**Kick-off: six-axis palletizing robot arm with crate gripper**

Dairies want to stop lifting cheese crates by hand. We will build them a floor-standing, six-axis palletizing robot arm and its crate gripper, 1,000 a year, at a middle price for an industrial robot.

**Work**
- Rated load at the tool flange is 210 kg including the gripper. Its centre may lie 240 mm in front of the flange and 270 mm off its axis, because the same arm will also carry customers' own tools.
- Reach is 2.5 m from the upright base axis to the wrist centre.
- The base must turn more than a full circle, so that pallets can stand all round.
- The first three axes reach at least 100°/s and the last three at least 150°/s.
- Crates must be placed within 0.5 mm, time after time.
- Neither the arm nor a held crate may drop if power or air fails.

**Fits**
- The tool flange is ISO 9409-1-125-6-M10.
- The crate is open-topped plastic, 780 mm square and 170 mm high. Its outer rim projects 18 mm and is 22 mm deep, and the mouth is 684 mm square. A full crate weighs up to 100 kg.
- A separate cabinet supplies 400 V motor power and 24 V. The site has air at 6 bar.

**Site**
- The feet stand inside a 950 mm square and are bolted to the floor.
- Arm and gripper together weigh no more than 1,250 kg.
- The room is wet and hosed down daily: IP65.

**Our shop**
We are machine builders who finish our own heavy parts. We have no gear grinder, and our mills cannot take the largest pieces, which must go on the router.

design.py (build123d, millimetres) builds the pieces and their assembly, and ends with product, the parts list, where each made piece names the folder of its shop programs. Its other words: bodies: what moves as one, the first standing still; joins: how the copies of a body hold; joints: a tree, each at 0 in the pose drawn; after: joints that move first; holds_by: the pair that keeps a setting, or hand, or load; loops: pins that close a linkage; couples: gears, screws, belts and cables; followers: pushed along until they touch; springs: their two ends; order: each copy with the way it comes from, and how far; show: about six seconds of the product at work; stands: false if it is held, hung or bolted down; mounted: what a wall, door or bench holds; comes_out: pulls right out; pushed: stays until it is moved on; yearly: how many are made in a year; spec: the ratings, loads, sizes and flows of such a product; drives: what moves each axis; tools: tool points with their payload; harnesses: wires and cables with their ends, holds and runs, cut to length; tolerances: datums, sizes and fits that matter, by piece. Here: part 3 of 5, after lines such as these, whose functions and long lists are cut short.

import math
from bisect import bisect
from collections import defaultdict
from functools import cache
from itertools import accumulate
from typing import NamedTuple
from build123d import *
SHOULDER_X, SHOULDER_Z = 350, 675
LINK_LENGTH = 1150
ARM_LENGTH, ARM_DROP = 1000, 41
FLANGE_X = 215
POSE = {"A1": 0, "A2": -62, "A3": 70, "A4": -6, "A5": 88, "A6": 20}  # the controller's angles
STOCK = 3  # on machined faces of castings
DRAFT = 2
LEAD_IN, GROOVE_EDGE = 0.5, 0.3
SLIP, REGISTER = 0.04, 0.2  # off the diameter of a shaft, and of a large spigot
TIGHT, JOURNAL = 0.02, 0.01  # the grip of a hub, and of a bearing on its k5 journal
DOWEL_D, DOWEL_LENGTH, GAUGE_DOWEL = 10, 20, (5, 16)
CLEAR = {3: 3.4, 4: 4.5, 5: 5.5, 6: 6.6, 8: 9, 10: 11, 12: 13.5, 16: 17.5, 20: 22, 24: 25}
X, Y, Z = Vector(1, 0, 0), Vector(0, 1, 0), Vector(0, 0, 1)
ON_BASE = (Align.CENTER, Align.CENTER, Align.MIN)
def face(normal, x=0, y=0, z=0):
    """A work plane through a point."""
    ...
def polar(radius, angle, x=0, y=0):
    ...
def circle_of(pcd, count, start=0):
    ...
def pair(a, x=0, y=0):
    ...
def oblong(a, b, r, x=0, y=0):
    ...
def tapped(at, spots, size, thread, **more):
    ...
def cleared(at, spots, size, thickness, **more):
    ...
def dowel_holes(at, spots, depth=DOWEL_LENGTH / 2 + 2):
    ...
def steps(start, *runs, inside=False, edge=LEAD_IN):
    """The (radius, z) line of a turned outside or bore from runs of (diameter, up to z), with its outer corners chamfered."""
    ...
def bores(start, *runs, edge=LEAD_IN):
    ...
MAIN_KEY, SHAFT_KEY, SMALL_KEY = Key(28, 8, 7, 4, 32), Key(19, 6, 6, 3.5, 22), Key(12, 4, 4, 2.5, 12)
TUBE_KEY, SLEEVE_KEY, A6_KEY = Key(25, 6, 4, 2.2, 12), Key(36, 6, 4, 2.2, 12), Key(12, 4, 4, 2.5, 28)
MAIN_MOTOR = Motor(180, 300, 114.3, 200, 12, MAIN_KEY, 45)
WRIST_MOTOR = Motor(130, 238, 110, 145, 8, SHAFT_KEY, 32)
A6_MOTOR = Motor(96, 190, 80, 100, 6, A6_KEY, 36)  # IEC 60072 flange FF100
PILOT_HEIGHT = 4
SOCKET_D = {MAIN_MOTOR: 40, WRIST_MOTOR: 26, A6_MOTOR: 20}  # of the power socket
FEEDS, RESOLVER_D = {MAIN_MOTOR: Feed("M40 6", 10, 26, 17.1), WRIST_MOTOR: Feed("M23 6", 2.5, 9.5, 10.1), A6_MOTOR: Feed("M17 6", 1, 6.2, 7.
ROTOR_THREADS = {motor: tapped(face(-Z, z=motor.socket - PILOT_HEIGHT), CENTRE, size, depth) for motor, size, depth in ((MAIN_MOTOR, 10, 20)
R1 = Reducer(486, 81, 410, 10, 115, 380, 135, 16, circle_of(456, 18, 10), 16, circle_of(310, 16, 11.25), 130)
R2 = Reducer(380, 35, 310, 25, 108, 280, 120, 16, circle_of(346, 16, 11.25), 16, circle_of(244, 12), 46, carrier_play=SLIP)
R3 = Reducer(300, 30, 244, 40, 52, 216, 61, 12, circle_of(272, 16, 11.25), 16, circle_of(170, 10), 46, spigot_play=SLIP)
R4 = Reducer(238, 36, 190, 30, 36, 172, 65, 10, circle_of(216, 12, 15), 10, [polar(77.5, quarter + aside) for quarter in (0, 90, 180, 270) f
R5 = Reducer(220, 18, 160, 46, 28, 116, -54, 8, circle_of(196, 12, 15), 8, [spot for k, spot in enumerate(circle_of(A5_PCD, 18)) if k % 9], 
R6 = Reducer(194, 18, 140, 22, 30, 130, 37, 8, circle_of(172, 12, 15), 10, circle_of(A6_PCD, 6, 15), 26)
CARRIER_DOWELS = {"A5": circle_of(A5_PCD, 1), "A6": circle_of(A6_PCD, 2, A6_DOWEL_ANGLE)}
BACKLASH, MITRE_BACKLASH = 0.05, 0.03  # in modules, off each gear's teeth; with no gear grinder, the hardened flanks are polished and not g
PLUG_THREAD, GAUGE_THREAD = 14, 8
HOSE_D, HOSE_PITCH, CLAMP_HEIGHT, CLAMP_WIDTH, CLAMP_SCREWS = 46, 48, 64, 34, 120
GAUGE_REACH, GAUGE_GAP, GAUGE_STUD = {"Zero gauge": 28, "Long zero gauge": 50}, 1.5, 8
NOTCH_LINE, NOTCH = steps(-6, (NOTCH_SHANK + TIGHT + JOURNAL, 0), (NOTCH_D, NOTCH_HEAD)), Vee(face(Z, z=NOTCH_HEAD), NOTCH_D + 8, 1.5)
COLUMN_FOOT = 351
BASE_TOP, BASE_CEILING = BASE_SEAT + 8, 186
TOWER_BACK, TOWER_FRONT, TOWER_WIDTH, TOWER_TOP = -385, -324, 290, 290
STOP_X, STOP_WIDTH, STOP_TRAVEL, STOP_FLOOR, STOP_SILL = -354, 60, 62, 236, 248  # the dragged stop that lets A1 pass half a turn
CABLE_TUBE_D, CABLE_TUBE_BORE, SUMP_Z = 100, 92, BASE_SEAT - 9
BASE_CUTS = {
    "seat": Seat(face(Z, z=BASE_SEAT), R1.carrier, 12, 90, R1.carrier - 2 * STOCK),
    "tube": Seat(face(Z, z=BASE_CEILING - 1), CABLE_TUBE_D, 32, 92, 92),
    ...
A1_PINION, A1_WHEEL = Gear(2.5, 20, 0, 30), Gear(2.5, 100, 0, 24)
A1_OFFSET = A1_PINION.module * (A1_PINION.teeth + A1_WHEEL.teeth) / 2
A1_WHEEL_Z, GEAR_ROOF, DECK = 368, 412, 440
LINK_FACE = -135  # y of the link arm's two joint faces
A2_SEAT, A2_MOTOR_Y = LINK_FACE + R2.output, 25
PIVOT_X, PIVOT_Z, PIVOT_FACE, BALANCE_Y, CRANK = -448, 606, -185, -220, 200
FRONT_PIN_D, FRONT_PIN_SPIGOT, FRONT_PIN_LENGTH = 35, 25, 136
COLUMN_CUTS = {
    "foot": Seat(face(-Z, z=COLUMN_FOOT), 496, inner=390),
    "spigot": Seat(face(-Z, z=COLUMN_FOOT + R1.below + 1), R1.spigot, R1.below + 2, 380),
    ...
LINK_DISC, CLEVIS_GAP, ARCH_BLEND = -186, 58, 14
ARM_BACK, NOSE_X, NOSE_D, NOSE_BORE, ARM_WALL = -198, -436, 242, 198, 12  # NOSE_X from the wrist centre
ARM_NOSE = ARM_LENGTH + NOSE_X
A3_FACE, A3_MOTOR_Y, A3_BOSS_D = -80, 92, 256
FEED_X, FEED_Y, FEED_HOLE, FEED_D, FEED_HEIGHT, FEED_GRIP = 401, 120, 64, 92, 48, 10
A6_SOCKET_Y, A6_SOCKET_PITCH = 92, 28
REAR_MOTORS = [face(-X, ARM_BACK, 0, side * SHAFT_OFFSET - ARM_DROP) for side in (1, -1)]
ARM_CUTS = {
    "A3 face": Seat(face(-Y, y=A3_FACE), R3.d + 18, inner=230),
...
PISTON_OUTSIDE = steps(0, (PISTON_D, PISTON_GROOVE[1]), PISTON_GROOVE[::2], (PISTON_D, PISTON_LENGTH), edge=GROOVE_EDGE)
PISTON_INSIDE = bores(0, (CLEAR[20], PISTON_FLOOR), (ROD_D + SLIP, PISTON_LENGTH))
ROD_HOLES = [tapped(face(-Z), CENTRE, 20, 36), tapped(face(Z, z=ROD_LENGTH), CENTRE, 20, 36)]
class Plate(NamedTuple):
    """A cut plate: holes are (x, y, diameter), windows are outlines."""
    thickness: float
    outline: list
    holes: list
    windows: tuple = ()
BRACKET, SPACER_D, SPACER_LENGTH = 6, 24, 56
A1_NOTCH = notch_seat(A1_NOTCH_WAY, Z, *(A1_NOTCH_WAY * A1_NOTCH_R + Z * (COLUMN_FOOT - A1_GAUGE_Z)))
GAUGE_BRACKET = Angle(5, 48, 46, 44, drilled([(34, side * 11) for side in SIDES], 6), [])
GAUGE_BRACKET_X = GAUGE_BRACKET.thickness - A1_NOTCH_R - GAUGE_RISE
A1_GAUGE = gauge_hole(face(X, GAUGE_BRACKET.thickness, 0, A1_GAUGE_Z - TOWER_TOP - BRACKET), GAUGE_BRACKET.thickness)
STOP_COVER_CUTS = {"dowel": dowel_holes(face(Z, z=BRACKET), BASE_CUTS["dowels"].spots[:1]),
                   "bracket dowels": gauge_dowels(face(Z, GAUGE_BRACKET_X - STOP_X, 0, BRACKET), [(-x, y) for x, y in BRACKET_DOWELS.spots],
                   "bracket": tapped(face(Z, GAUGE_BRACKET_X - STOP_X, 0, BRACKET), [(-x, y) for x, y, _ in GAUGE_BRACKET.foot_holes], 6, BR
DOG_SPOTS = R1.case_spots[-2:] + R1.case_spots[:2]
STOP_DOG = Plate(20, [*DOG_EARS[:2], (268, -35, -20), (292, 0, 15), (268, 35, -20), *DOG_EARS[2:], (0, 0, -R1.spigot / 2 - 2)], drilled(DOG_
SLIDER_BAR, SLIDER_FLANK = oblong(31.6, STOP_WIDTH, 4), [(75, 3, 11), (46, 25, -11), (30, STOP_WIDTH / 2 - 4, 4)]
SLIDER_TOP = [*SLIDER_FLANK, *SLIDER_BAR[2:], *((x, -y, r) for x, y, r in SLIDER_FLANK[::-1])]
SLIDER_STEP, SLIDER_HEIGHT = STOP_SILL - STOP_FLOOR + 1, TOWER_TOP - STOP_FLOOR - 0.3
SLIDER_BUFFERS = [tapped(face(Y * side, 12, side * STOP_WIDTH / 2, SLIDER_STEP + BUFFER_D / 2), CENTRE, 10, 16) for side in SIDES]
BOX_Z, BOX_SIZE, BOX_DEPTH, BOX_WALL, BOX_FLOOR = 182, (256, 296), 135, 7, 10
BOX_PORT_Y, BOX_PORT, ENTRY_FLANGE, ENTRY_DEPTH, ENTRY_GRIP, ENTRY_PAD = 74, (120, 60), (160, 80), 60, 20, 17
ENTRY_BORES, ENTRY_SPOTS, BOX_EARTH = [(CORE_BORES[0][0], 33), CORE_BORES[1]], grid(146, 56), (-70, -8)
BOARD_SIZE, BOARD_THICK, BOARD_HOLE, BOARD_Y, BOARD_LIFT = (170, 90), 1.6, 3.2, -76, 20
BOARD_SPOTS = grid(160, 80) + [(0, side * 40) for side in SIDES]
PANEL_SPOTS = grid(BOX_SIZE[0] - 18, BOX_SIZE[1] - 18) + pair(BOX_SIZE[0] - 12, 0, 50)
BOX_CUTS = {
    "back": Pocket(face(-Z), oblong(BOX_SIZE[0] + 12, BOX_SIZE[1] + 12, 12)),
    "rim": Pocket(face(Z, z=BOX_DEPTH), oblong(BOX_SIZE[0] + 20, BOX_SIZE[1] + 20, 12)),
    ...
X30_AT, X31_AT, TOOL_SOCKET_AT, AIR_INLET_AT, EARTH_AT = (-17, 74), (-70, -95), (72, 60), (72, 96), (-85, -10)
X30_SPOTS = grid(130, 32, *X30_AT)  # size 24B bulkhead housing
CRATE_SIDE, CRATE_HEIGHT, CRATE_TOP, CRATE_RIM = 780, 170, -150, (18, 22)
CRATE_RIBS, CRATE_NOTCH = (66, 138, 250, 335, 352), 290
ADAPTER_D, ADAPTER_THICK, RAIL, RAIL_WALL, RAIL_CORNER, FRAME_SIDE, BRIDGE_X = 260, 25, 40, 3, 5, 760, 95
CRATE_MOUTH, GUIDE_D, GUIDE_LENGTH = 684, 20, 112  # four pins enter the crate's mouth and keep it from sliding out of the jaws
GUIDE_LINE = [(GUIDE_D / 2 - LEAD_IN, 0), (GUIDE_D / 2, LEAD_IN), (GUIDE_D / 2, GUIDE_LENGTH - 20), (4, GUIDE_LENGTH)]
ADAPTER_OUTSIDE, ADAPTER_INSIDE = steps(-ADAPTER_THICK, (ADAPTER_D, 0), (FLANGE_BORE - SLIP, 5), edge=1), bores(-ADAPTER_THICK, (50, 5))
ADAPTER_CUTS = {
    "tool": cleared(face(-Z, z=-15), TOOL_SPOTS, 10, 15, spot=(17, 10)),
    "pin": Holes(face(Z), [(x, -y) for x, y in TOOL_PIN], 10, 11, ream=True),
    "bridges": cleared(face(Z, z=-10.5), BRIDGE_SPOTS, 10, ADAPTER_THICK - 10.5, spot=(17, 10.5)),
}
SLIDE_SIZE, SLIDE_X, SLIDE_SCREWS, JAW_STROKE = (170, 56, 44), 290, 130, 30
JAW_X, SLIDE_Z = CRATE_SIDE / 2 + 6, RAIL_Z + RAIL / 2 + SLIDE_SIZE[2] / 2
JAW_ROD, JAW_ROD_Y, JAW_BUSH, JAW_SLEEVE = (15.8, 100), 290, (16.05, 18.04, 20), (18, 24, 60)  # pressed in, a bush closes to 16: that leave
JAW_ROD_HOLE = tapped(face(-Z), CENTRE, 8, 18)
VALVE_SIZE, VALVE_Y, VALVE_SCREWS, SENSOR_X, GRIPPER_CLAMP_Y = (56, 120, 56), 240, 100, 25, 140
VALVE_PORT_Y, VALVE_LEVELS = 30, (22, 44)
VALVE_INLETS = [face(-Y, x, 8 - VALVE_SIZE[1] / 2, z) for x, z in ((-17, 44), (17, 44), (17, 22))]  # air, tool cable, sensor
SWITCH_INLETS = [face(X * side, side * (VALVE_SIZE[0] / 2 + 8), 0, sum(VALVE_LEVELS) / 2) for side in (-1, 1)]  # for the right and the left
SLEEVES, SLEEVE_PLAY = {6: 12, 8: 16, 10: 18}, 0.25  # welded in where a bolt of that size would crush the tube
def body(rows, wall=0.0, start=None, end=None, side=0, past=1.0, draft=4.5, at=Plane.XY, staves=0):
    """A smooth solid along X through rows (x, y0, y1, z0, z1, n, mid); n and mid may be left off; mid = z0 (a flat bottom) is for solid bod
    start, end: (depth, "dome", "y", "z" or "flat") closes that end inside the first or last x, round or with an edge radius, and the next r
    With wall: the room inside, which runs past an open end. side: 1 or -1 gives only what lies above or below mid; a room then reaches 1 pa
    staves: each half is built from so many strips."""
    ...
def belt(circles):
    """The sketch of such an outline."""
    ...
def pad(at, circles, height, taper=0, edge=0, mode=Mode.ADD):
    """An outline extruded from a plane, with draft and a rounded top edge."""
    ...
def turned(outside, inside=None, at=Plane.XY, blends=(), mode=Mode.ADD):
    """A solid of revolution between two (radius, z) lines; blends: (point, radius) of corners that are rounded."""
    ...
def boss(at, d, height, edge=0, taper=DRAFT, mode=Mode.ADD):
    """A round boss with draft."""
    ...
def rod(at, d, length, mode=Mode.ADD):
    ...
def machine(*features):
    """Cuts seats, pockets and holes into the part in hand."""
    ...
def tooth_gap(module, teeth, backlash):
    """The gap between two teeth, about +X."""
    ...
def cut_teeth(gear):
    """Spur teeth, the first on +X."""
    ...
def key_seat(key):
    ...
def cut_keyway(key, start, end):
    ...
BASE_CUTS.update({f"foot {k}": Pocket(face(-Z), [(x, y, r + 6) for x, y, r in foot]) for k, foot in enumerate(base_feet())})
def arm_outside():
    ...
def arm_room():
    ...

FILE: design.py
@cache
def arm_drive_room():
    with BuildPart() as room:
        turned([(112, 34), (112, 42), (R3.spigot / 2 - STOCK, 42), (R3.spigot / 2 - STOCK, 90)], at=face(-Y))
    return room.part


def make_arm_housing():
    with BuildPart() as arm:
        add(arm_outside())
        add(arm_room(), mode=Mode.SUBTRACT)
        add(arm_drive_room(), mode=Mode.SUBTRACT)
        machine(*ARM_CUTS.values())
    return arm.part


@cache
def wrist_housing_casting():
    back, front, floor = PLATE_FRONT - STOCK, A4_FACE + STOCK, A4_FACE - R4.below - 1
    bore = R4.spigot / 2 - STOCK
    with BuildPart() as housing:
        turned([(NOSE_D / 2 + 0.5, back), (NOSE_D / 2 - 1.5, front)],
               [(78, back), (75, GEAR_FLOOR), (32, GEAR_FLOOR), (33, floor - 3), (82, floor - 3), (83, floor + STOCK), (bore - 1, floor + STOCK), (bore, front)],
               face(X), blends=[((75, GEAR_FLOOR), 4)])
    return housing.part


def make_wrist_housing():
    with BuildPart() as housing:
        add(wrist_housing_casting())
        machine(*HOUSING_CUTS.values())
    return housing.part


@cache
def wrist_body_outside():
    shoulder = (BODY_FLANGE_D / 2 - 6, BODY_FACE + BODY_FLANGE + 2)
    with BuildPart() as wrist:
        add(body(NECK_ROWS))
        turned([(BODY_FLANGE_D / 2, BODY_FACE - 8), shoulder, (50, shoulder[1] + 16)], at=face(X), blends=[(shoulder, 4)])
        rod(face(Y, y=SEAL_FACE - STOCK), 2 * HEAD_R, HEAD_HALF - SEAL_FACE + 2 * STOCK)
    return wrist.part


@cache
def wrist_body_room():
    with BuildPart() as room:
        turned([(80, BODY_FACE - 14), (80, BODY_FACE - STOCK), (44, BODY_FACE - STOCK), (30, NECK_BUFFER_X), (29, TUBE_BEARING_X - 20), (17, TUBE_BEARING_X - 18), (17, -20)], at=face(X))
        turned([(30, SEAL_FACE - 8), (30, -29), (41, -26), (41, 22), (36, 27), (36, HEAD_HALF + 8)], at=face(Y))
        rod(face(X, -38), 74, 30)
    return room.part


def make_wrist_body():
    with BuildPart() as wrist:
        add(wrist_body_outside())
        add(wrist_body_room(), mode=Mode.SUBTRACT)
        machine(*BODY_CUTS.values())
    return wrist.part


@cache
def swing_outside():
    bell = [(26, 86), (52, 108), (R6.d / 2, 139), (R6.d / 2, A6_FACE + STOCK)]
    with BuildPart() as swing:
        pad(face(Y, y=FORK_HALF), [(0, 0, R5.d / 2), (146, -56, 12), (146, 56, 12)], 34, edge=10)
        rod(face(Y, y=FORK_HALF + 8), R5.d + 2, A5_FACE + STOCK - FORK_HALF - 8)
        pad(face(Y, y=FORK_HALF), [(A5_NOTCH[0], 0, 13), (A5_NOTCH[0] + 30, 0, 32)], 28)
        pad(face(-Y, y=NEAR_CHEEK), OVAL, STOCK + NEAR_CHEEK - COVER_FACE)
        turned(bell, at=face(X), blends=[(bell[1], 20), (bell[2], 5)])
        pad(face(-Y, y=FORK_HALF + 2), [(LAY_X, 0, 31), (142, -52, 10), (142, 52, 10)], FORK_HALF - NEAR_CHEEK + 4)
    return swing.part


@cache
def swing_room():
    with BuildPart() as room:
        rod(face(Y, y=FORK_HALF - 2), R5.spigot - 2 * STOCK, 62)
        pad(face(-Y, y=GEAR_WELL - STOCK), OVAL_ROOM, 44)
        rod(face(-Y, y=1 + NEAR_CHEEK), 44, 42)
        rod(face(-Y, LAY_X), 44, 100)
        pad(face(-Y, y=28), [(LAY_X, 0, 23.5), (LAY_X + 45, 0, 26)], 58)
        rod(face(X, A6_FACE - R6.below + 2), R6.spigot - 2 * STOCK, 30)
    return room.part


def make_swing_housing():
    with BuildPart() as swing:
        add(swing_outside())
        add(swing_room(), mode=Mode.SUBTRACT)
        machine(*SWING_CUTS.values())
    return swing.part


@cache
def gear_cover_casting():
    with BuildPart() as cover:
        pad(face(Z, z=-STOCK), OVAL, COVER_HEIGHT + STOCK, 3, 16)
        pad(face(Z, z=-STOCK), OVAL_ROOM, COVER_HEIGHT + STOCK - 6, 3, 8, Mode.SUBTRACT)
    return cover.part


def make_gear_cover():
    with BuildPart() as cover:
        add(gear_cover_casting())
        machine(*GEAR_COVER_CUTS.values())
    return cover.part


@cache
def dome_casting():
    rim, hollow = (R5.d / 2 - 2, DOME_HEIGHT - 8), (R5.spigot / 2 - STOCK - 1.5, DOME_HEIGHT - 19)
    with BuildPart() as dome:
        turned([(R5.d / 2, -STOCK), rim, (30, DOME_HEIGHT), (0, DOME_HEIGHT)], [(R5.spigot / 2 - STOCK, -STOCK), hollow, (0, DOME_HEIGHT - 18)],
               blends=[(rim, 24), ((30, DOME_HEIGHT), 200), (hollow, 8)])
    return dome.part


def make_reducer_dome():
    with BuildPart() as dome:
        add(dome_casting())
        machine(*DOME_CUTS.values())
    return dome.part


@cache
def box_casting():
    wide, high = BOX_SIZE
    with BuildPart() as box:
        pad(face(Z, z=-STOCK), oblong(wide, high, 12), BOX_DEPTH + 2 * STOCK, -1.2)
        pad(face(-Z, z=BOX_DEPTH + STOCK), oblong(wide - 2 * BOX_WALL + 6, high - 2 * BOX_WALL + 6, 12), BOX_DEPTH + STOCK - BOX_FLOOR, 1.5, 4, Mode.SUBTRACT)
        for x, y in PANEL_SPOTS:
            corner = abs(y) > high / 4
            pad(face(Z, x, y), oblong(40, 24 + 16 * corner, 10, math.copysign(10, x), math.copysign(10, y) * corner), BOX_DEPTH + STOCK, 1)
        pad(face(Z, z=-STOCK), oblong(wide, high, 12), BOX_DEPTH + 2 * STOCK, -1.2, mode=Mode.INTERSECT)
        for x, y in BOARD_SPOTS:
            boss(face(Z, x, y + BOARD_Y), 9, BOARD_LIFT + 2)
        boss(face(Z, *BOX_EARTH), 16, BOARD_LIFT + 2)
        for x, y in ENTRY_SPOTS:
            boss(face(Z, x, y + BOX_PORT_Y), 14, ENTRY_PAD, 2)
        pad(face(Z, 0, BOX_PORT_Y, -STOCK), oblong(*BOX_PORT, 14), BOX_FLOOR + STOCK, -DRAFT, mode=Mode.SUBTRACT)
    return box.part


def make_board_box():
    with BuildPart() as box:
        add(box_casting())
        machine(*BOX_CUTS.values())
    return box.part


# ---------------------------------------------------------------- Gears, shafts and other turned pieces
def make_a1_pinion():
    with BuildPart() as pinion:
        turned(steps(0, *A1_PINION_RUNS))
        cut_teeth(A1_PINION)
        machine(key_seat(A1_PINION_KEY), A1_PINION_HOLE)
    return pinion.part


def make_a1_wheel():
    with BuildPart() as wheel:
        turned(steps(0, (A1_WHEEL.tip, A1_WHEEL.end)), bores(0, (WHEEL_SPIGOT, A1_WHEEL.end)))
        cut_teeth(A1_WHEEL)
        machine(A1_WHEEL_HOLES)
    return wheel.part


def make_wrist_pinion(axis):
    with BuildPart() as pinion:
        turned(steps(PINION_END, *pinion_runs(WRIST_PINIONS[axis])))
        cut_teeth(WRIST_PINIONS[axis])
        machine(key_seat(PINION_KEY))
    return pinion.part


def wheel_lines(gear, hub, key):
    land = [(hub[0], 1)] if hub[0] < hub[1] else []
    return steps(0, *land, (hub[1], gear.start), (gear.tip, gear.end)), bores(0, (key.hub, gear.end))


def make_wheel(gear, hub, key):
    with BuildPart() as wheel:
        turned(*wheel_lines(gear, hub, key))
        cut_teeth(gear)
        cut_keyway(key, 0, gear.end)
    return wheel.part


def make_connecting_shaft():
    with BuildPart() as shaft:
        Cylinder(SHAFT_D / 2, SHAFT_TUBE, align=ON_BASE)
        Hole(SHAFT_BORE / 2)
        machine(*STUB_SEATS, SHAFT_PINS)
    return shaft.part


def make_shaft_end():
    with BuildPart() as stub:
        turned(steps(0, *STUB_RUNS))
        machine(key_seat(STUB_KEY), STUB_PIN)
    return stub.part


def make_coupling():
    with BuildPart() as coupling:
        turned(steps(0, (COUPLING_D, COUPLING_LENGTH)), bores(0, (SHAFT_KEY.shaft, COUPLING_LENGTH), edge=1))
        cut_keyway(SHAFT_KEY, 0, COUPLING_LENGTH)
        machine(SET_SCREW)
    return coupling.part


def make_a5_tube():
    with BuildPart() as tube:
        turned(steps(0, *TUBE_RUNS, edge=0))
        Hole(TUBE_BORE / 2)
        machine(NEEDLE_SEAT, *map(key_seat, TUBE_KEYS))
    return tube.part


def make_idler():
    with BuildPart() as idler:
        turned(steps(0, (IDLER.tip, IDLER.end)), IDLER_INSIDE)
        cut_teeth(IDLER)
    return idler.part


def make_idler_pin():
    with BuildPart() as pin:
        turned(steps(IDLER_PIN_START, *IDLER_PIN_RUNS))
        machine(IDLER_PIN_HOLE)
    return pin.part


def make_a6_shaft():
    with BuildPart() as shaft:
        turned(steps(0, *A6_RUNS, edge=0))
        Hole(A6_BORE / 2)
        machine(*map(key_seat, A6_KEYS))
    return shaft.part


def make_cross_shaft():
    with BuildPart() as shaft:
        turned(steps(0, (SMALL_KEY.shaft + JOURNAL, CROSS_LENGTH)))
        machine(*map(key_seat, CROSS_KEYS))
    return shaft.part


def make_cartridge():
    with BuildPart() as cartridge:
        turned(CARTRIDGE_OUTSIDE, CARTRIDGE_INSIDE)
        machine(CARTRIDGE_HOLES)
    return cartridge.part


def make_motor_plate():
    with BuildPart() as plate:
        turned(PLATE_OUTSIDE, PLATE_INSIDE)
        machine(*PLATE_CUTS.values())
    return plate.part


def make_tool_flange():
    with BuildPart() as flange:
        turned(FLANGE_OUTSIDE, FLANGE_INSIDE)
        machine(*FLANGE_CUTS.values())
    return flange.part


def make_cable_tube():
    with BuildPart() as tube:
        turned(CABLE_TUBE_LINE)
        Hole(CABLE_TUBE_BORE / 2)
    return tube.part


def make_tube_bush():
    """Lines the cable tube's mouth, so that the harness turns on a round edge."""
    lip = (CABLE_TUBE_BORE / 2 - 2, 6)
    with BuildPart() as bush:
        turned(steps(-10, (CABLE_TUBE_BORE + 0.08, 0), (CABLE_TUBE_D, lip[1])), [(lip[0], -10), lip], blends=[(lip, 5)])
    return bush.part


def make_spacer():
    with BuildPart() as spacer:
        turned(steps(0, (SPACER_D, SPACER_LENGTH)), bores(0, (CLEAR[8], SPACER_LENGTH), edge=0))
    return spacer.part


def make_sleeve(size, length=RAIL):
    return make_ring(size + 1, SLEEVES[size], length)


def make_guide_pin():
    with BuildPart() as pin:
        turned(GUIDE_LINE)
    return pin.part


def make_stop_slider():
    with BuildPart() as slider:
        pad(face(Z), SLIDER_BAR, SLIDER_STEP)
        pad(face(Z, z=SLIDER_STEP), SLIDER_TOP, SLIDER_HEIGHT - SLIDER_STEP)
        machine(*SLIDER_BUFFERS)
    return slider.part


def make_notch_pin():
    with BuildPart() as pin:
        turned(NOTCH_LINE)
        machine(NOTCH)
    return pin.part

def make_gauge_holder(axis):
    (low, high), cuts = holder_sizes(axis)
    with BuildPart() as holder:
        with Locations(low):
            Box(*(Vector(high) - Vector(low)), align=Align.MIN)
        machine(*cuts.values())
    return holder.part


# ---------------------------------------------------------------- Counterbalance
def make_cylinder_eye():
    with BuildPart() as eye:
        pad(face(-Y, y=EYE_WIDTH / 2), EYE_OUTLINE, EYE_WIDTH)
        machine(EYE_BORE)
    return eye.part


def make_barrel():
    with BuildPart() as barrel:
        turned(steps(0, (BARREL_D, BARREL_LENGTH), edge=0), BARREL_INSIDE)
        machine(BREATHER)
    return barrel.part


def make_cylinder_head():
    with BuildPart() as head:
        pad(face(Z, z=HEAD_BACK), oblong(*HEAD_SIZE, HEAD_CORNER), HEAD_FRONT - HEAD_BACK)
        machine(*HEAD_CUTS.values())
    return head.part


def make_gland():
    d, low, high = SEAL_GROOVE
    with BuildPart() as gland:
        turned(GLAND_OUTSIDE, GLAND_INSIDE)
        rod(face(Z, z=low), d, high - low, Mode.SUBTRACT)
        machine(GLAND_HOLES)
    return gland.part


def make_piston():
    d, low, high = ROD_GROOVE
    with BuildPart() as piston:
        turned(PISTON_OUTSIDE, PISTON_INSIDE)
        rod(face(Z, z=low), d, high - low, Mode.SUBTRACT)
    return piston.part


def make_piston_rod():
    with BuildPart() as piston_rod:
        turned(ROD_LINE)
        machine(*ROD_HOLES)
    return piston_rod.part


def make_pin(runs, holes):
    with BuildPart() as pin:
        turned(steps(0, *runs))
        machine(holes)
    return pin.part


# ---------------------------------------------------------------- Sheet metal, board and gripper
def make_plate(sizes, *machined):
    with BuildPart() as plate:
        pad(Plane.XY, sizes.outline, sizes.thickness)
        for window in sizes.windows:
            pad(Plane.XY, window, sizes.thickness, mode=Mode.SUBTRACT)
        for x, y, d in sizes.holes:
            with Locations((x, y)):
                Hole(d / 2)
        if machined:
            machine(*machined)
    return plate.part


def make_angle(sizes, *machined):
    t = sizes.thickness
    with BuildPart() as angle:
        with BuildSketch(Plane.XZ) as profile:
            Polygon((0, 0), (sizes.foot, 0), (sizes.foot, t), (t, t), (t, sizes.leg), (0, sizes.leg), align=None)
            fillet(profile.vertices().sort_by_distance((t, t, 0))[0], sizes.radius)
            fillet(profile.vertices().sort_by_distance((0, 0, 0))[0], sizes.radius + t)
        extrude(amount=sizes.width / 2, both=True)
        for x, y, d in sizes.foot_holes:
            rod(face(Z, x, y), d, t, Mode.SUBTRACT)
        for z, y, d in sizes.leg_holes:
            rod(face(X, 0, y, z), d, t, Mode.SUBTRACT)
        if machined:
            machine(*machined)
    return angle.part


def make_resolver_board():
    return make_plate(Plate(BOARD_THICK, oblong(*BOARD_SIZE, 0), [(x, y, BOARD_HOLE) for x, y in BOARD_SPOTS]))


def make_adapter():
    with BuildPart() as adapter:
        turned(ADAPTER_OUTSIDE, ADAPTER_INSIDE)
        machine(*ADAPTER_CUTS.values())
    return adapter.part


def make_rail(length, holes=(), across=None):
    with BuildPart() as rail:
        with BuildSketch(Plane.YZ):
            RectangleRounded(RAIL, RAIL, RAIL_CORNER)
            RectangleRounded(RAIL - 2 * RAIL_WALL, RAIL - 2 * RAIL_WALL, RAIL_CORNER - RAIL_WALL, mode=Mode.SUBTRACT)
        extrude(amount=length / 2, both=True)
        for x, y, d in holes:
            with Locations((x, y)):
                Hole(d / 2)
        if across:
            machine(across)
    return rail.part


def make_jaw_rod():
    with BuildPart() as guide:
        turned(steps(0, JAW_ROD))
        machine(JAW_ROD_HOLE)
    return guide.part


# ---------------------------------------------------------------- Bought units
def sockets(motor, way):
    """The mouths of a motor's power and resolver sockets, which swivel to point that way; the A6 motor's stand straight out, toward the arm's hand hole."""
    if motor is A6_MOTOR:
        return [face(way, A6_SOCKET_Y, side * A6_SOCKET_PITCH / 2, ARM_NOSE - PLATE_SPIGOT - FEED_X) for side in SIDES]
    x = motor.side / 2 + SOCKET_D[motor] / 2 + 9
    spots = [Vector(x, side * 20, motor.length - 44) for side in SIDES] if way.Z else [Vector(x, 0, motor.length - back) for back in (72, 34)]
    return [face(way, *(p + way * 30)) for p in spots]


def rotor_runs(motor, gap=0):
    """Socket end in its bearing, magnet pack, rear journal, brake disc and resolver."""
    nose, length = motor.key.shaft + 16, motor.length
    return [(nose + gap / 10, 0.2 * length - gap / 10), (0.55 * motor.side + gap, 0.66 * length + gap / 10), (20 + gap / 10, 0.76 * length - gap),
            (0.6 * motor.side + gap, 0.8 * length + gap), (16 + gap, 0.88 * length), (30 + gap, 0.94 * length + gap)]


def make_motor(motor, way):
    half, length, flange = motor.side / 2, motor.length, motor.screw * 1.5
    notch = motor.pcd / 2 * math.sqrt(2) - half - 1.3 * motor.screw
    octagon = [(*polar(math.hypot(half - 3, notch - 2), quarter + side * math.degrees(math.atan2(notch - 2, half - 3))), 3) for quarter in (0, 90, 180, 270) for side in (-1, 1)]
    with BuildPart() as case:
        rod(face(Z, z=-PILOT_HEIGHT), motor.pilot - SLIP, PILOT_HEIGHT)
        pad(face(Z), oblong(motor.side, motor.side, motor.side / 10), flange)
        rod(face(Z), 0.9 * motor.side, length - 14)
        for start, end in ((flange, 0.13 * length), (0.13 * length + 1, 0.52 * length), (0.52 * length + 1, 0.76 * length), (0.76 * length + 1, length - 14)):
            pad(face(Z, z=start), octagon, end - start)
        boss(face(Z, z=length - 14), 0.74 * motor.side, 14, 5)
        for x, y in circle_of(2 * (half + notch) / math.sqrt(2) + 0.5 * motor.side, 4, 45):  # flutes for the key
            rod(face(Z, x, y, flange), 0.56 * motor.side, length, Mode.SUBTRACT)
        cap_screws = circle_of(0.68 * motor.side, 4, 45)
        for x, y in cap_screws:
            boss(face(Z, x, y, length - 9), 1.2 * motor.screw, 10, taper=-20, mode=Mode.SUBTRACT)
        for spots, d, z in ((circle_of(0.88 * motor.side, 4, 18), 0.8 * motor.screw, length - 14), (cap_screws, 0.6 * motor.screw, length - 9)):
            with Locations([(x, y, z + 4) for x, y in spots]):
                Cylinder(d / 2, 4, align=(Align.CENTER, Align.CENTER, Align.MAX))
            with BuildSketch(face(Z, z=z + 4)), Locations(spots):
                RegularPolygon(0.3 * d, 6)
            extrude(amount=-2.5, mode=Mode.SUBTRACT)
        for mouth, d in zip(sockets(motor, way), (SOCKET_D[motor], 20)):
            rod(mouth.offset(-30), d, 30)
            elbow = mouth.offset(-30).origin
            pad(face(X, half - 2, elbow.Y, elbow.Z), oblong(d + 2, d + 2, 5), elbow.X - half + 4 + d / 2, edge=4)
        machine(cleared(face(Z, z=flange), motor.spots, motor.screw, flange))
        turned(steps(-PILOT_HEIGHT, *rotor_runs(motor, 1), edge=0), mode=Mode.SUBTRACT)
    return case.part


def make_rotor(motor):
    with BuildPart() as rotor:
        turned(steps(-PILOT_HEIGHT, *rotor_runs(motor), edge=0))
        rod(face(Z, z=-PILOT_HEIGHT), motor.key.shaft, motor.socket, Mode.SUBTRACT)
        cut_keyway(motor.key, -PILOT_HEIGHT, motor.socket - PILOT_HEIGHT)
        if motor in ROTOR_THREADS:
            machine(ROTOR_THREADS[motor])
    return rotor.part


def main_bearing(unit):
    """Where the carrier's collar runs in the case: the angular-contact pair."""
    return (12 if unit is R1 else 8 - unit.below), unit.nose - 10


def make_reducer_case(unit):
    low, high = main_bearing(unit)
    nose = [(unit.spigot - REGISTER, unit.nose)] if unit.nose > unit.flange else []
    with BuildPart() as case:
        turned(steps(-unit.below, (unit.spigot - unit.spigot_play, 0), (unit.d, unit.flange), *nose, edge=1),
               bores(-unit.below, (unit.carrier + 1, low - 0.05), (unit.carrier + 6.1, high + 0.05), (unit.carrier + 1, unit.nose), edge=0))
        machine(cleared(face(Z, z=unit.flange), unit.case_spots, unit.case_screw, unit.flange))
        if unit is R1:
            with Locations((0, 0, unit.flange - 38)), PolarLocations(unit.d / 2, len(unit.case_spots)):
                Cylinder(22, 38, align=ON_BASE, mode=Mode.SUBTRACT)
            machine(A1_NOTCH)
        if unit is R2:  # the end cover, whose windows let the oil through to the link arm's filler and drain
            rod(face(Z, z=-unit.below), unit.carrier + 4, 3)
            with Locations((0, 0, -unit.below)), PolarLocations(unit.carrier / 2 - 30, 8):
                Cylinder(30, 3, align=ON_BASE, mode=Mode.SUBTRACT)
        if unit is R5:  # the bridge that backs the input shaft
            pad(face(Z, z=unit.nose - 3.5), oblong(12, unit.carrier + 16, 2), 3.5)
    return case.part


def carrier_holes(unit):
    if unit is R5:
        return cleared(face(Z, z=13), unit.carrier_spots, unit.carrier_screw, 13 - unit.output, spot=(14, 20))
    return tapped(face(Z, z=unit.output), unit.carrier_spots, unit.carrier_screw, 2.2 * unit.carrier_screw)


def make_reducer_carrier(unit):
    (low, high), d = main_bearing(unit), unit.carrier - unit.carrier_play
    start, end = (unit.output, high + 6) if unit is R5 else (low - 4, unit.output)
    with BuildPart() as carrier:
        turned(steps(start, (d, low), (unit.carrier + 6, high), (d, end)), bores(start, (unit.bore + 0.1, high - 8.05), (unit.bore + 9, high + 0.05), (unit.bore + 0.1, end), edge=0))
        if unit is R4:
            turned(steps(unit.nose + 1, (BODY_FLANGE_D, end - 5.5)), bores(unit.nose + 1, (d - 4, end - 5.5)))
        if unit is R5:
            rod(face(Z, z=start - 8), BODY_CUTS["A5 bore"].d - SLIP, 8)
            rod(face(Z, z=start - 8), 68, 17, Mode.SUBTRACT)
            rod(face(Z, z=start), BIG_MITRE.hub + 4, A5_INPUT_END + 2 - start, Mode.SUBTRACT)
            machine(dowel_holes(face(-Z, z=start), CARRIER_DOWELS["A5"]))
        if unit is R6:
            rod(face(Z, z=end - CAP_THICK), CAP_D, CAP_THICK, Mode.SUBTRACT)  # an anvil backs the input shaft through the end cap's seat
            machine(dowel_holes(face(Z, z=end), CARRIER_DOWELS["A6"]))
        machine(carrier_holes(unit))
    return carrier.part


def make_reducer_input(unit, start, runs, key=None, bore=0):
    """The input shaft with its thrust collar and the key that it is sold with."""
    high = main_bearing(unit)[1]
    with BuildPart() as shaft:
        turned(steps(start, *runs))
        rod(face(Z, z=high - 8), unit.bore + 8, 8)
        if key:
            add(key_seat(key).at.location * make_key(key))
        if bore:
            Hole(bore / 2)
        if unit is R1:
            machine(A1_INPUT_HOLES)
    return shaft.part


A1_INPUT_FACE, A2_INPUT_END, A3_INPUT_END = COLUMN_FOOT - A1_WHEEL_Z, A2_MOTOR_Y - PILOT_HEIGHT - LINK_FACE, A3_FACE - A3_MOTOR_Y + PILOT_HEIGHT
A4_INPUT_END, A5_INPUT_END, A6_INPUT_END = A4_WHEEL_X - A4_FACE, BIG_MITRE.back - A5_FACE, LAY_X + SMALL_MITRE.back - A6_FACE
A1_INPUT_HOLES = tapped(face(-Z, z=A1_INPUT_FACE), A1_WHEEL_HOLES.spots, 8, 18)
INPUTS = {
    "A1": (R1, A1_INPUT_FACE - 8, [(WHEEL_SPIGOT - SLIP, A1_INPUT_FACE), (162, 7), (R1.bore, 115)], None, CABLE_TUBE_D + 6),
    "A2": (R2, -21, [(R2.bore, 110), (34, A2_INPUT_END), (MAIN_KEY.shaft - SLIP, A2_INPUT_END + 43)], MAIN_KEY.at(A2_INPUT_END + 22)),
    "A3": (R3, A3_INPUT_END - 43, [(MAIN_KEY.shaft - SLIP, A3_INPUT_END), (36, -34), (R3.bore, 55)], MAIN_KEY.at(A3_INPUT_END - 22)),
    "A4": (R4, A4_INPUT_END, [(SLEEVE_KEY.shaft + TIGHT, A4_INPUT_END + WHEEL_LENGTH), (R4.bore, 58)], SLEEVE_KEY.at(A4_INPUT_END + 11), 30),
    "A5": (R5, A5_INPUT_END - 18, [(TUBE_KEY.shaft + JOURNAL, A5_INPUT_END), (R5.bore, 24)], TUBE_KEY.at(A5_INPUT_END - 9)),
    "A6": (R6, A6_INPUT_END - 16, [(SMALL_KEY.shaft + JOURNAL, A6_INPUT_END), (R6.bore, 28)], SMALL_KEY.at(A6_INPUT_END - 8)),
}


def make_mitre_gear(mitre):
    """Straight teeth, the first on +X; the apex is the origin."""
    m, r, slant = mitre.module, mitre.module * mitre.teeth / 2, math.sqrt(0.5)
    toe = 1 - mitre.width * slant / r
    tip, root = (r + m * slant, r - m * slant), (r - 1.6 * m * slant, r + 1.6 * m * slant)
    gap = Plane((0, 0, 2 * r), x_dir=(1, 0, -1), z_dir=(1, 0, 1)) * tooth_gap(m, mitre.teeth / slant, m * MITRE_BACKLASH)
    cutter = Solid.make_loft([scale(gap, f, about=(0, 0, 0)).face().outer_wire() for f in (toe - 0.03, 1.03)])
    with BuildPart() as gear:
        turned([(toe * root[0], toe * root[1]), (toe * tip[0], toe * tip[1]), tip, root, (mitre.hub / 2, root[1]), (mitre.hub / 2, mitre.back - 1), (mitre.hub / 2 - 3, mitre.back)])
        with PolarLocations(0, mitre.teeth, 180 / mitre.teeth):
            add(cutter, mode=Mode.SUBTRACT)
        Hole(mitre.key.hub / 2)
        cut_keyway(mitre.key, 0, mitre.back)
    return gear.part


def make_key(key):
    with BuildPart() as piece:
        pad(Plane.XY, key_seat(key).circles, key.height)
    return piece.part


def make_ring(bore, outside, width):
    """A bearing ring, bush or shaft seal."""
    with BuildPart() as ring:
        Cylinder(outside / 2, width, align=ON_BASE)
        Hole(bore / 2)
    return ring.part


def make_race(number, inner):
    bore, outside, width = BEARINGS[number]
    split = bore + 0.38 * (outside - bore)
    return make_ring(bore, split, width) if inner else make_ring(split + 0.1, outside + JOURNAL, width)  # the outer ring carries the grip of its N6 seat


def make_floating_race(number, inner):
    """The inner ring with its row of balls, or the outer ring with the deep groove that keeps them."""
    bore, outside, width = BEARINGS[number]
    play = 0 if inner else 0.05
    land, balls = (bore + share * (outside - bore) + 2 * play for share in (0.38, 0.7))
    track = steps(0, (land, width / 4 - play), (balls, 3 * width / 4 + play), (land, width), edge=0)
    with BuildPart() as ring:
        if inner:
            turned(track, bores(0, (bore, width), edge=0))
        else:
            turned(steps(0, (outside + (-JOURNAL if number == FLOATING else JOURNAL), width), edge=0), track)
    return ring.part


def make_o_ring(bore, cord):
    with BuildPart() as ring:
        Torus((bore + cord) / 2, cord / 2)
    return ring.part


HEADS = {3: (5.5, 2.5), 4: (7, 3), 5: (8.5, 4), 6: (10, 5), 8: (13, 6), 10: (16, 8), 12: (18, 10), 16: (24, 14), 20: (30, 17)}  # head or nut across, key
NUTS, NYLOCS = {4: 3.2, 6: 5.2, 8: 6.8, 10: 8.4}, {4: 5, 6: 7, 8: 9.2, 10: 11.4}  # heights


def hexagon(at, across, height, mode=Mode.ADD):
    with BuildSketch(at, mode=Mode.PRIVATE) as sketch:
        RegularPolygon(across / 2, 6, major_radius=False)
    extrude(sketch.sketch, height, mode=mode)


def make_screw(size, length):
    head, key = HEADS[size]
    with BuildPart() as screw:
        turned([(size / 2 - 0.6, -length), (size / 2, 0.6 - length), (size / 2, 0), (head / 2, 0), (head / 2, 0.9 * size), (0.44 * head, size)])
        hexagon(face(Z, z=0.45 * size), key, size, Mode.SUBTRACT)
    return screw.part


def make_set_screw(size, length):
    with BuildPart() as screw:
        rod(face(-Z), size, length)
        hexagon(face(-Z), size / 2, size / 2, Mode.SUBTRACT)
    return screw.part


def make_tie_rod():
    d, length = TIE_ROD
    with BuildPart() as tie_rod:
        turned(steps(-length, (d, 0)))
    return tie_rod.part


def make_dowel(d, length):
    with BuildPart() as dowel:
        turned(steps(0, (d, length)))
    return dowel.part


def make_nut(size, across=0, height=0):
    with BuildPart() as nut:
        hexagon(face(Z), across or HEADS[size][0], height or NUTS[size])
        Hole(size / 2)
    return nut.part


def make_nyloc(size):
    with BuildPart() as nut:
        add(make_nut(size))
        turned([(0.47 * HEADS[size][0], NUTS[size]), (0.4 * HEADS[size][0], NYLOCS[size])])
        Hole(size / 2)
    return nut.part


def make_fitting(thread, length, *runs, socket=0):
    """A part that is screwed in by its own thread, which points to -Z."""
    with BuildPart() as fitting:
        turned(steps(-length, (thread, 0), *runs))
        if socket:
            hexagon(face(-Z, z=runs[-1][1]), socket, socket, Mode.SUBTRACT)
    return fitting.part


def make_zero_gauge(reach):
    """The pointed pin in its guide, the thread, the collar and the cap."""
    with BuildPart() as gauge:
        turned([(0.3, -reach), (1.5, 2 - reach), (1.5, 5 - reach), *steps(5 - reach, (6, -GAUGE_STUD), (GAUGE_THREAD, 0), (15, 6), (12, 14))])
    return gauge.part


def make_accumulator():
    r, length = ACCUMULATOR_D / 2, ACCUMULATOR_LENGTH
    with BuildPart() as shell:
        with BuildSketch(Plane.XZ):
            with Locations((0, length / 2)):
                SlotOverall(length - 20, 2 * r, rotation=90)
            split(bisect_by=Plane.YZ)
        revolve(axis=Axis.Z)
        turned(steps(-ACCUMULATOR_STUD, (18, 0), (30, length)))
        turned(steps(length / 2 - 3, (ACCUMULATOR_D + 2, length / 2 + 3)))  # the girth weld
        hexagon(face(Z, z=2), 36, 14)
        with Locations((0, 0, length / 2)):
            Sphere(r - 8, mode=Mode.SUBTRACT)
        rod(face(Z, z=-ACCUMULATOR_STUD), 9, 60, Mode.SUBTRACT)
    return shell.part


def make_rod_boot():
    """Nine folds between a collar on the gland's nose and one at the rod's end."""
    end = BALANCE_LENGTH - ROD_END_REACH - HEAD_FRONT
    pitch = (end - 10 - GLAND_NOSE - 2) / (2 * len(BOOT_CRESTS))
    radii = [31, *(r for crest in BOOT_CRESTS for r in (crest, max(crest - 22, BOOT_ROOT)))]
    folds = [(r, GLAND_NOSE + 2 + pitch * k) for k, r in enumerate(radii)]
    with BuildPart() as boot:
        turned([(31, BOOT_START), *folds, (21, end - 8), (21, end)], [(27.7, BOOT_START), (27.7, GLAND_NOSE), *((r - 4, z) for r, z in folds[:-1]), (ROD_D / 2 - 0.3, end - 10), (ROD_D / 2 - 0.3, end)])
    return boot.part


def make_rod_end():
    with BuildPart() as end:
        turned(steps(-ROD_END_WIDTH / 2, (96, ROD_END_WIDTH / 2), edge=4), at=face(Y))
        rod(face(-Y, y=LINK_DISC - BALANCE_Y - 1), 46, CLEVIS_GAP - 2)
        turned(steps(-ROD_END_REACH - 30, (20, -ROD_END_REACH), (ROD_D, -24)))
        rod(face(Y, y=-CLEVIS_GAP), FRONT_PIN_D, 2 * CLEVIS_GAP, Mode.SUBTRACT)
    return end.part


def make_clamp(holes, span=CLAMP_SCREWS, height=CLAMP_HEIGHT, screw=8):
    """A block clamp with a rib along its cap; its bores run along Y."""
    with BuildPart() as clamp:
        pad(face(Z), oblong(span + 3 * screw, CLAMP_WIDTH, 8), height, edge=2)
        pad(face(Z, z=height - 2), oblong(span - 2.5 * screw, 8, 2), 3.5)
        with BuildSketch(face(Z, z=height / 2)):  # the seam between its halves
            Rectangle(2 * span, 2 * CLAMP_WIDTH)
            add(belt(oblong(span + 3 * screw - 2, CLAMP_WIDTH - 2, 7)), mode=Mode.SUBTRACT)
        extrude(amount=0.4, both=True, mode=Mode.SUBTRACT)
        for x, d in holes:
            rod(face(Y, x, -CLAMP_WIDTH, height / 2), d, 2 * CLAMP_WIDTH, Mode.SUBTRACT)
        machine(cleared(face(Z, z=height - screw), pair(span), screw, height, spot=(HEADS[screw][0] + 1, screw)))
    return clamp.part


def make_cable_entry():
    with BuildPart() as hood:
        pad(face(Z), oblong(*ENTRY_FLANGE, 10), 4)
        pad(face(Z), oblong(BOX_PORT[0] + 8, BOX_PORT[1] + 8, 18), ENTRY_DEPTH, edge=3)
        pad(face(Z), oblong(*BOX_PORT, 14), ENTRY_DEPTH - ENTRY_GRIP, mode=Mode.SUBTRACT)
        for x, d in ENTRY_BORES:
            rod(face(Z, x), d, ENTRY_DEPTH, Mode.SUBTRACT)
        machine(cleared(face(Z, z=4), ENTRY_SPOTS, 5, 4))
    return hood.part


def make_feed_through():
    """A split hood over the A6 motor's plugs, with a grommet for each cable in its end wall."""
    with BuildPart() as hood:
        turned(steps(0, (FEED_D, 4), (FEED_HOLE + 6, FEED_HEIGHT), edge=1))
        rod(face(Z), FEED_HOLE, FEED_HEIGHT - FEED_GRIP, Mode.SUBTRACT)
        for side, d in zip(SIDES, (FEEDS[A6_MOTOR].d, RESOLVER_D)):
            rod(face(Z, 0, side * A6_SOCKET_PITCH / 2), d, FEED_HEIGHT, Mode.SUBTRACT)
        machine(cleared(face(Z, z=4), ARM_CUTS["hood"].spots, 4, 4))
    return hood.part


def make_motor_socket():
    with BuildPart() as housing:
        pad(face(Z), oblong(140, 43, 4), 4)
        pad(face(Z), oblong(120, 43, 6), 28)
        pad(face(-Z), oblong(110, 34, 3), 10)
        pad(face(Z, z=14), oblong(110, 34, 3), 14, mode=Mode.SUBTRACT)
        machine(cleared(face(Z, -X30_AT[0], -X30_AT[1], 4), X30_SPOTS, 4, 4))
    return housing.part


SLIDE_PLATE = JAW_X - SLIDE_X
JAW_HOLES = tapped(face(X, SLIDE_PLATE), pair(32), 6, 14)
SLIDE_PORTS = [face(Z, x, 0, SLIDE_SIZE[2] / 2 + 10) for x in (-40, 40)]


def make_slide_body():
    length, width, height = SLIDE_SIZE
    with BuildPart() as slide:
        pad(face(X, -length / 2), oblong(width, height, 4), length)
        for y, _ in JAW_HOLES.spots:
            rod(face(X, -40, y), 20.1, 12 + JAW_STROKE, Mode.SUBTRACT)
            rod(face(X, 0, y), 12.1, length, Mode.SUBTRACT)
        for port in SLIDE_PORTS:
            rod(port.offset(-10), 12, 10)
        machine(cleared(face(Z, z=height / 2 - 7), pair(SLIDE_SCREWS), 6, height, spot=(11, 7)))
    return slide.part


def make_slide_rods():
    with BuildPart() as rods:
        pad(face(-X, SLIDE_PLATE), oblong(SLIDE_SIZE[1], SLIDE_SIZE[2] - 4, 4), 14)
        for y, _ in JAW_HOLES.spots:
            turned(steps(-40, (20, -28), (12, SLIDE_PLATE - 1), edge=0), at=face(X, 0, y))
        machine(JAW_HOLES)
    return rods.part


def make_valve():
    wide, long, high = VALVE_SIZE
    with BuildPart() as valve:
        pad(face(Z), oblong(wide, long, 4), 10)
        pad(face(Z), oblong(wide, long - 36, 4), high, edge=2)
        for side in SIDES:
            for z in VALVE_LEVELS:
                rod(face(X, -wide / 2 - 8, side * VALVE_PORT_Y, z), 12, wide + 16)
        for inlet in VALVE_INLETS + SWITCH_INLETS:
            rod(inlet.offset(-10), 14, 10)
        machine(cleared(face(Z, z=10), [(0, side * VALVE_SCREWS / 2) for side in SIDES], 6, 10))
    return valve.part


def make_crate():
    (ledge, rim), half = CRATE_RIM, CRATE_SIDE / 2
    with BuildPart() as crate:
        pad(face(-Z), oblong(CRATE_SIDE, CRATE_SIDE, 24), rim)
        pad(face(-Z), oblong(CRATE_SIDE - 2 * ledge, CRATE_SIDE - 2 * ledge, 16), CRATE_HEIGHT)
        for depth in (112, 138, CRATE_HEIGHT - 6):
            pad(face(-Z, z=-depth), oblong(CRATE_SIDE, CRATE_SIDE, 24), 6)
        with PolarLocations(half - ledge, 4), Locations(*[(0, side * y, -CRATE_HEIGHT) for y in CRATE_RIBS for side in SIDES]):
            Box(2 * ledge - 4, 4, CRATE_HEIGHT - rim - 12, align=ON_BASE)
        pad(face(-Z, z=-6), oblong(CRATE_SIDE - 2 * ledge - 10, CRATE_SIDE - 2 * ledge - 10, 12), CRATE_HEIGHT, mode=Mode.SUBTRACT)
        pad(face(-Z), oblong(CRATE_MOUTH, CRATE_MOUTH, 12), 6, mode=Mode.SUBTRACT)
        for width, places in ((40, (27, 170, 224, 305)), (12, (90, 120, 265))):
            with PolarLocations(half - ledge, 4), Locations(*[(0, side * y, -66) for y in places for side in SIDES]):
                Box(20, width, 70, mode=Mode.SUBTRACT)
        with PolarLocations(half - ledge, 4), Locations((0, 0, -128)):
            Box(20, 110, 14, mode=Mode.SUBTRACT)
        with PolarLocations(half - ledge, 4), Locations(*[(0, side * CRATE_NOTCH, -CRATE_HEIGHT) for side in SIDES]):
            Cylinder(12, 3 * ledge, rotation=(0, 90, 0), mode=Mode.SUBTRACT)
    return crate.part


BASE = Location()
COLUMN = Rot(0, 0, POSE["A1"])
LINK = COLUMN * Pos(SHOULDER_X, 0, SHOULDER_Z) * Rot(0, POSE["A2"], 0)
ARM = LINK * Pos(LINK_LENGTH, 0, 0) * Rot(0, POSE["A3"], 0)
NOSE = ARM * Pos(ARM_LENGTH, 0, -ARM_DROP)
WRIST = NOSE * Rot(POSE["A4"], 0, 0)
SWING = WRIST * Rot(0, POSE["A5"], 0)
HAND = SWING * Rot(POSE["A6"], 0, 0)
GRIP = HAND * Pos(FLANGE_X, 0, 0) * Rot(0, -90, 0)


def point(frame, x=0, y=0, z=0):
    return list((frame * Pos(x, y, z)).position)


def along(frame, way=Z):
    return list(Vector(point(frame, *way)) - frame.position)


def on(frame, normal, x=0, y=0, z=0, turn=0):
    return frame * face(normal, x, y, z).location * Rot(0, 0, turn)


CRANK_X, CRANK_Z = polar(CRANK, 90 - POSE["A2"], SHOULDER_X - PIVOT_X, SHOULDER_Z - PIVOT_Z)
BALANCE_LENGTH = math.hypot(CRANK_X, CRANK_Z)
CYLINDER = COLUMN * Pos(PIVOT_X, BALANCE_Y, PIVOT_Z) * Rot(0, math.degrees(math.atan2(CRANK_X, CRANK_Z)), 0)
ROD_EYE = CYLINDER * Pos(0, 0, BALANCE_LENGTH)
BOX = on(BASE, -X, TOWER_BACK, 0, BOX_Z)
OVER = Rot(180, 0, 0)

# ---------------------------------------------------------------- Where each copy sits, and the order of assembly
PLACES, BODIES, JOINS, SCREWS = defaultdict(list), defaultdict(list), [], set()


def fit(name, link, *places):
    """Places copies of a piece on a body, and gives their names."""
    copies = [f"{name}-{len(PLACES[name]) + k + 1}" for k in range(len(places))]
    PLACES[name] += places
    BODIES[link] += copies
    return copies


def put(copies, frame=BASE, way=Z, travel=400):
    return {"put": copies, "from": along(frame, way), "travel": travel}


def mount(name, link, *places, way=Z, travel=400, into=None, by="press"):
    """One step: copies that come along their own axis, joined to another copy if one is named."""
    copies = fit(name, link, *places)
    JOINS.extend([copy, into, by] for copy in copies if into)
    return put(copies, places[0], way, travel)


def threaded(step, frame, *moves):
    """The same step along a path of several moves."""
    return {"put": step["put"], "path": [along(frame, move) for move in moves]}


def group(name, parts, frame=BASE, way=Z, travel=400):
    return [{"group": name, "steps": parts}, put(["@" + name], frame, way, travel)]


def last(name):
    return f"{name}-{len(PLACES[name])}"


def bolt(size, length, link, frame, spots, lift=0, travel=0):
    SCREWS.add((size, length))
    return mount(f"Screw M{size}x{length}", link, *[frame * Pos(x, y, lift) for x, y in spots], travel=travel or length + 10)


def bolt_into(holes, length, link, frame, grip=0, travel=0):
    size = holes.d if holes.tap else next(m for m, d in CLEAR.items() if d == holes.d)
    return bolt(size, length, link, frame * holes.at.location, holes.spots, grip, travel)


def through_bolts(size, length, link, frame, spots, above, below):
    return [bolt(size, length, link, frame, spots, above), mount(f"Nyloc nut M{size}", link, *[frame * Pos(x, y, -below) * OVER for x, y in spots], travel=20)]


def screw_in(name, link, frame, *holes):
    return [mount(name, link, *[frame * at for at in hole.places()], travel=30) for hole in holes]


def dowels(link, frame, holes, into, sunk=DOWEL_LENGTH / 2):
    return mount("Dowel" if holes.d == DOWEL_D else "Gauge dowel", link, *[frame * at for at in holes.places(-sunk)], travel=30, into=into)


def notch(link, frame, seat, into):
    return mount("Notch pin", link, frame * seat.at.location, travel=15, into=into)


def gauge(link, frame, hole, name="Zero gauge"):
    return mount(name, link, frame * hole.at.location, travel=GAUGE_REACH[name] + 10)


def earth_screw(name, link, frame, cuts):
    """It stands off its seat by the ring terminal's thickness."""
    step = bolt_into(cuts["earth"], 12, link, frame, 1)
    EARTH_POINTS[name] = step["put"][0], frame * cuts["earth"].at.location
    return step


def bearing(number, place, housing, shaft, way=Z, travel=400):
    """Both rings in one step; housing and shaft are (body, copy), without the copy where the ring slides."""
    rings = fit(f"Bearing {number} outer", housing[0], place) + fit(f"Bearing {number} inner", shaft[0], place)
    JOINS.extend([ring, seat, "press"] for ring, (_, seat) in zip(rings, (housing, shaft)) if seat)
    return put(rings, place, way, travel)


def keys(link, shaft, *sizes):
    return mount("Key {1}x{2}x{4}".format(*sizes[0]), link, *[shaft * key_seat(key).at.location for key in sizes], travel=20)


def reducer(axis, place, output, shaft, links):
    """Case, carrier and input shaft, each in its own place and on its own body."""
    return [copy for part, link, at in zip(("case", "carrier", "input"), links, (place, output, shaft)) for copy in fit(f"{axis} reducer {part}", link, at)]


MOTORS = {  # piece, rotor, sizes, body, place, the way its sockets point
    "A1": ("A1 motor", "Main rotor", MAIN_MOTOR, "column", on(COLUMN, Z, -A1_OFFSET, 0, DECK, 180), Z),
    "A2": ("Main motor", "Main rotor", MAIN_MOTOR, "column", on(COLUMN, Y, SHOULDER_X, A2_MOTOR_Y, SHOULDER_Z, -90), -Y),
    "A3": ("Main motor", "Main rotor", MAIN_MOTOR, "arm", on(ARM, Y, 0, A3_MOTOR_Y, 0), -Y),
    "A4": ("Wrist motor", "Wrist rotor", WRIST_MOTOR, "arm", ARM * REAR_MOTORS[0].location, -Z),
    "A5": ("Wrist motor", "Wrist rotor", WRIST_MOTOR, "arm", ARM * REAR_MOTORS[1].location, -Z),
    "A6": ("A6 motor", "A6 rotor", A6_MOTOR, "arm", on(NOSE, -X, NOSE_X - PLATE_SPIGOT), X),
}
MOTOR_COPIES, EARTH_POINTS, EARTH_STUD = {}, {}, []


def motor_steps(axis, turn=0):
    case, rotor, sizes, link, place, _ = MOTORS[axis]
    MOTOR_COPIES[axis] = fit(case, link, place) + fit(rotor, f"{axis} rotor", place * Rot(0, 0, turn))
    return [put(MOTOR_COPIES[axis], place, travel=500), bolt(sizes.screw, {12: 35, 8: 25, 6: 20}[sizes.screw], link, place, sizes.spots, 1.5 * sizes.screw, sizes.length + 50)]

def base_and_column():
    unit, wheel = on(COLUMN, -Z, z=COLUMN_FOOT), on(COLUMN, Z, z=A1_WHEEL_Z, turn=180 / A1_WHEEL.teeth)
    pinion, stop = on(COLUMN, Z, -A1_OFFSET, 0, A1_PINION_Z, 180), Pos(STOP_X, 0, STOP_FLOOR)
    cover, bracket = Pos(STOP_X, 0, TOWER_TOP), on(BASE, Z, GAUGE_BRACKET_X, 0, TOWER_TOP + BRACKET, 180)
    return [
        mount("Base frame", "base", BASE),
        earth_screw("base earth", "base", BASE, BASE_CUTS),
        *group("trailing stop", [mount("Stop slider", "trailing stop", stop), *screw_in("Buffer", "trailing stop", stop, *SLIDER_BUFFERS)], travel=60),
        mount("Cable tube", "base", Pos(0, 0, BASE_CEILING), into="Base frame-1"),
        *group("column", [
            mount("Column", "column", COLUMN),
            notch("column", COLUMN, COLUMN_CUTS["notch"], "Column-1"),
            earth_screw("column earth", "column", COLUMN, COLUMN_CUTS),
            mount("Seal 100x120x12", "column", on(COLUMN, -Z, z=GEAR_ROOF + 14), into="Column-1"),
            *group("A1 reducer", [
                put(reducer("A1", unit, on(BASE, -Z, z=COLUMN_FOOT), wheel * Pos(0, 0, A1_INPUT_FACE) * OVER, ("column", "base", "A1 input"))),
                notch("column", unit, A1_NOTCH, "A1 reducer case-1"),
                mount("A1 wheel", "A1 input", wheel),
                bolt_into(A1_WHEEL_HOLES, 40, "A1 input", wheel)], unit),
            mount("Stop dog", "column", unit * Pos(0, 0, R1.flange)),
            bolt(16, 110, "column", unit, R1.case_spots[2:-2], R1.flange),
            bolt(16, 130, "column", unit, DOG_SPOTS, R1.flange + STOP_DOG.thickness)]),
        bolt_into(BASE_CUTS["carrier"], 60, "base", BASE),
        mount("Tube bush", "base", Pos(0, 0, BASE_CEILING) * OVER, travel=60, into="Cable tube-1"),
        mount("Tube bush", "base", Pos(0, 0, BASE_CEILING + CABLE_TUBE_LENGTH), into="Cable tube-1"),
        *group("stop cover", [
            mount("Stop cover", "base", cover),
            dowels("base", cover, STOP_COVER_CUTS["bracket dowels"], "Stop cover-1", BRACKET - LEAD_IN),
            mount("Gauge bracket", "base", bracket),
            bolt_into(STOP_COVER_CUTS["bracket"], 10, "base", cover, GAUGE_BRACKET.thickness),
            gauge("base", bracket, A1_GAUGE)], way=-X),
        dowels("base", BASE, BASE_CUTS["dowels"], "Base frame-1", DOWEL_LENGTH - BRACKET),
        bolt_into(BASE_CUTS["cover"], 20, "base", BASE, BRACKET),
        *group("A1 motor", [
            mount("A1 pinion", "A1 rotor", pinion),
            keys("A1 rotor", pinion, A1_PINION_KEY),
            (motor := motor_steps("A1"))[0],
            bolt_into(A1_PINION_HOLE, 130, "A1 rotor", pinion)], travel=600),
        motor[1],
    ]
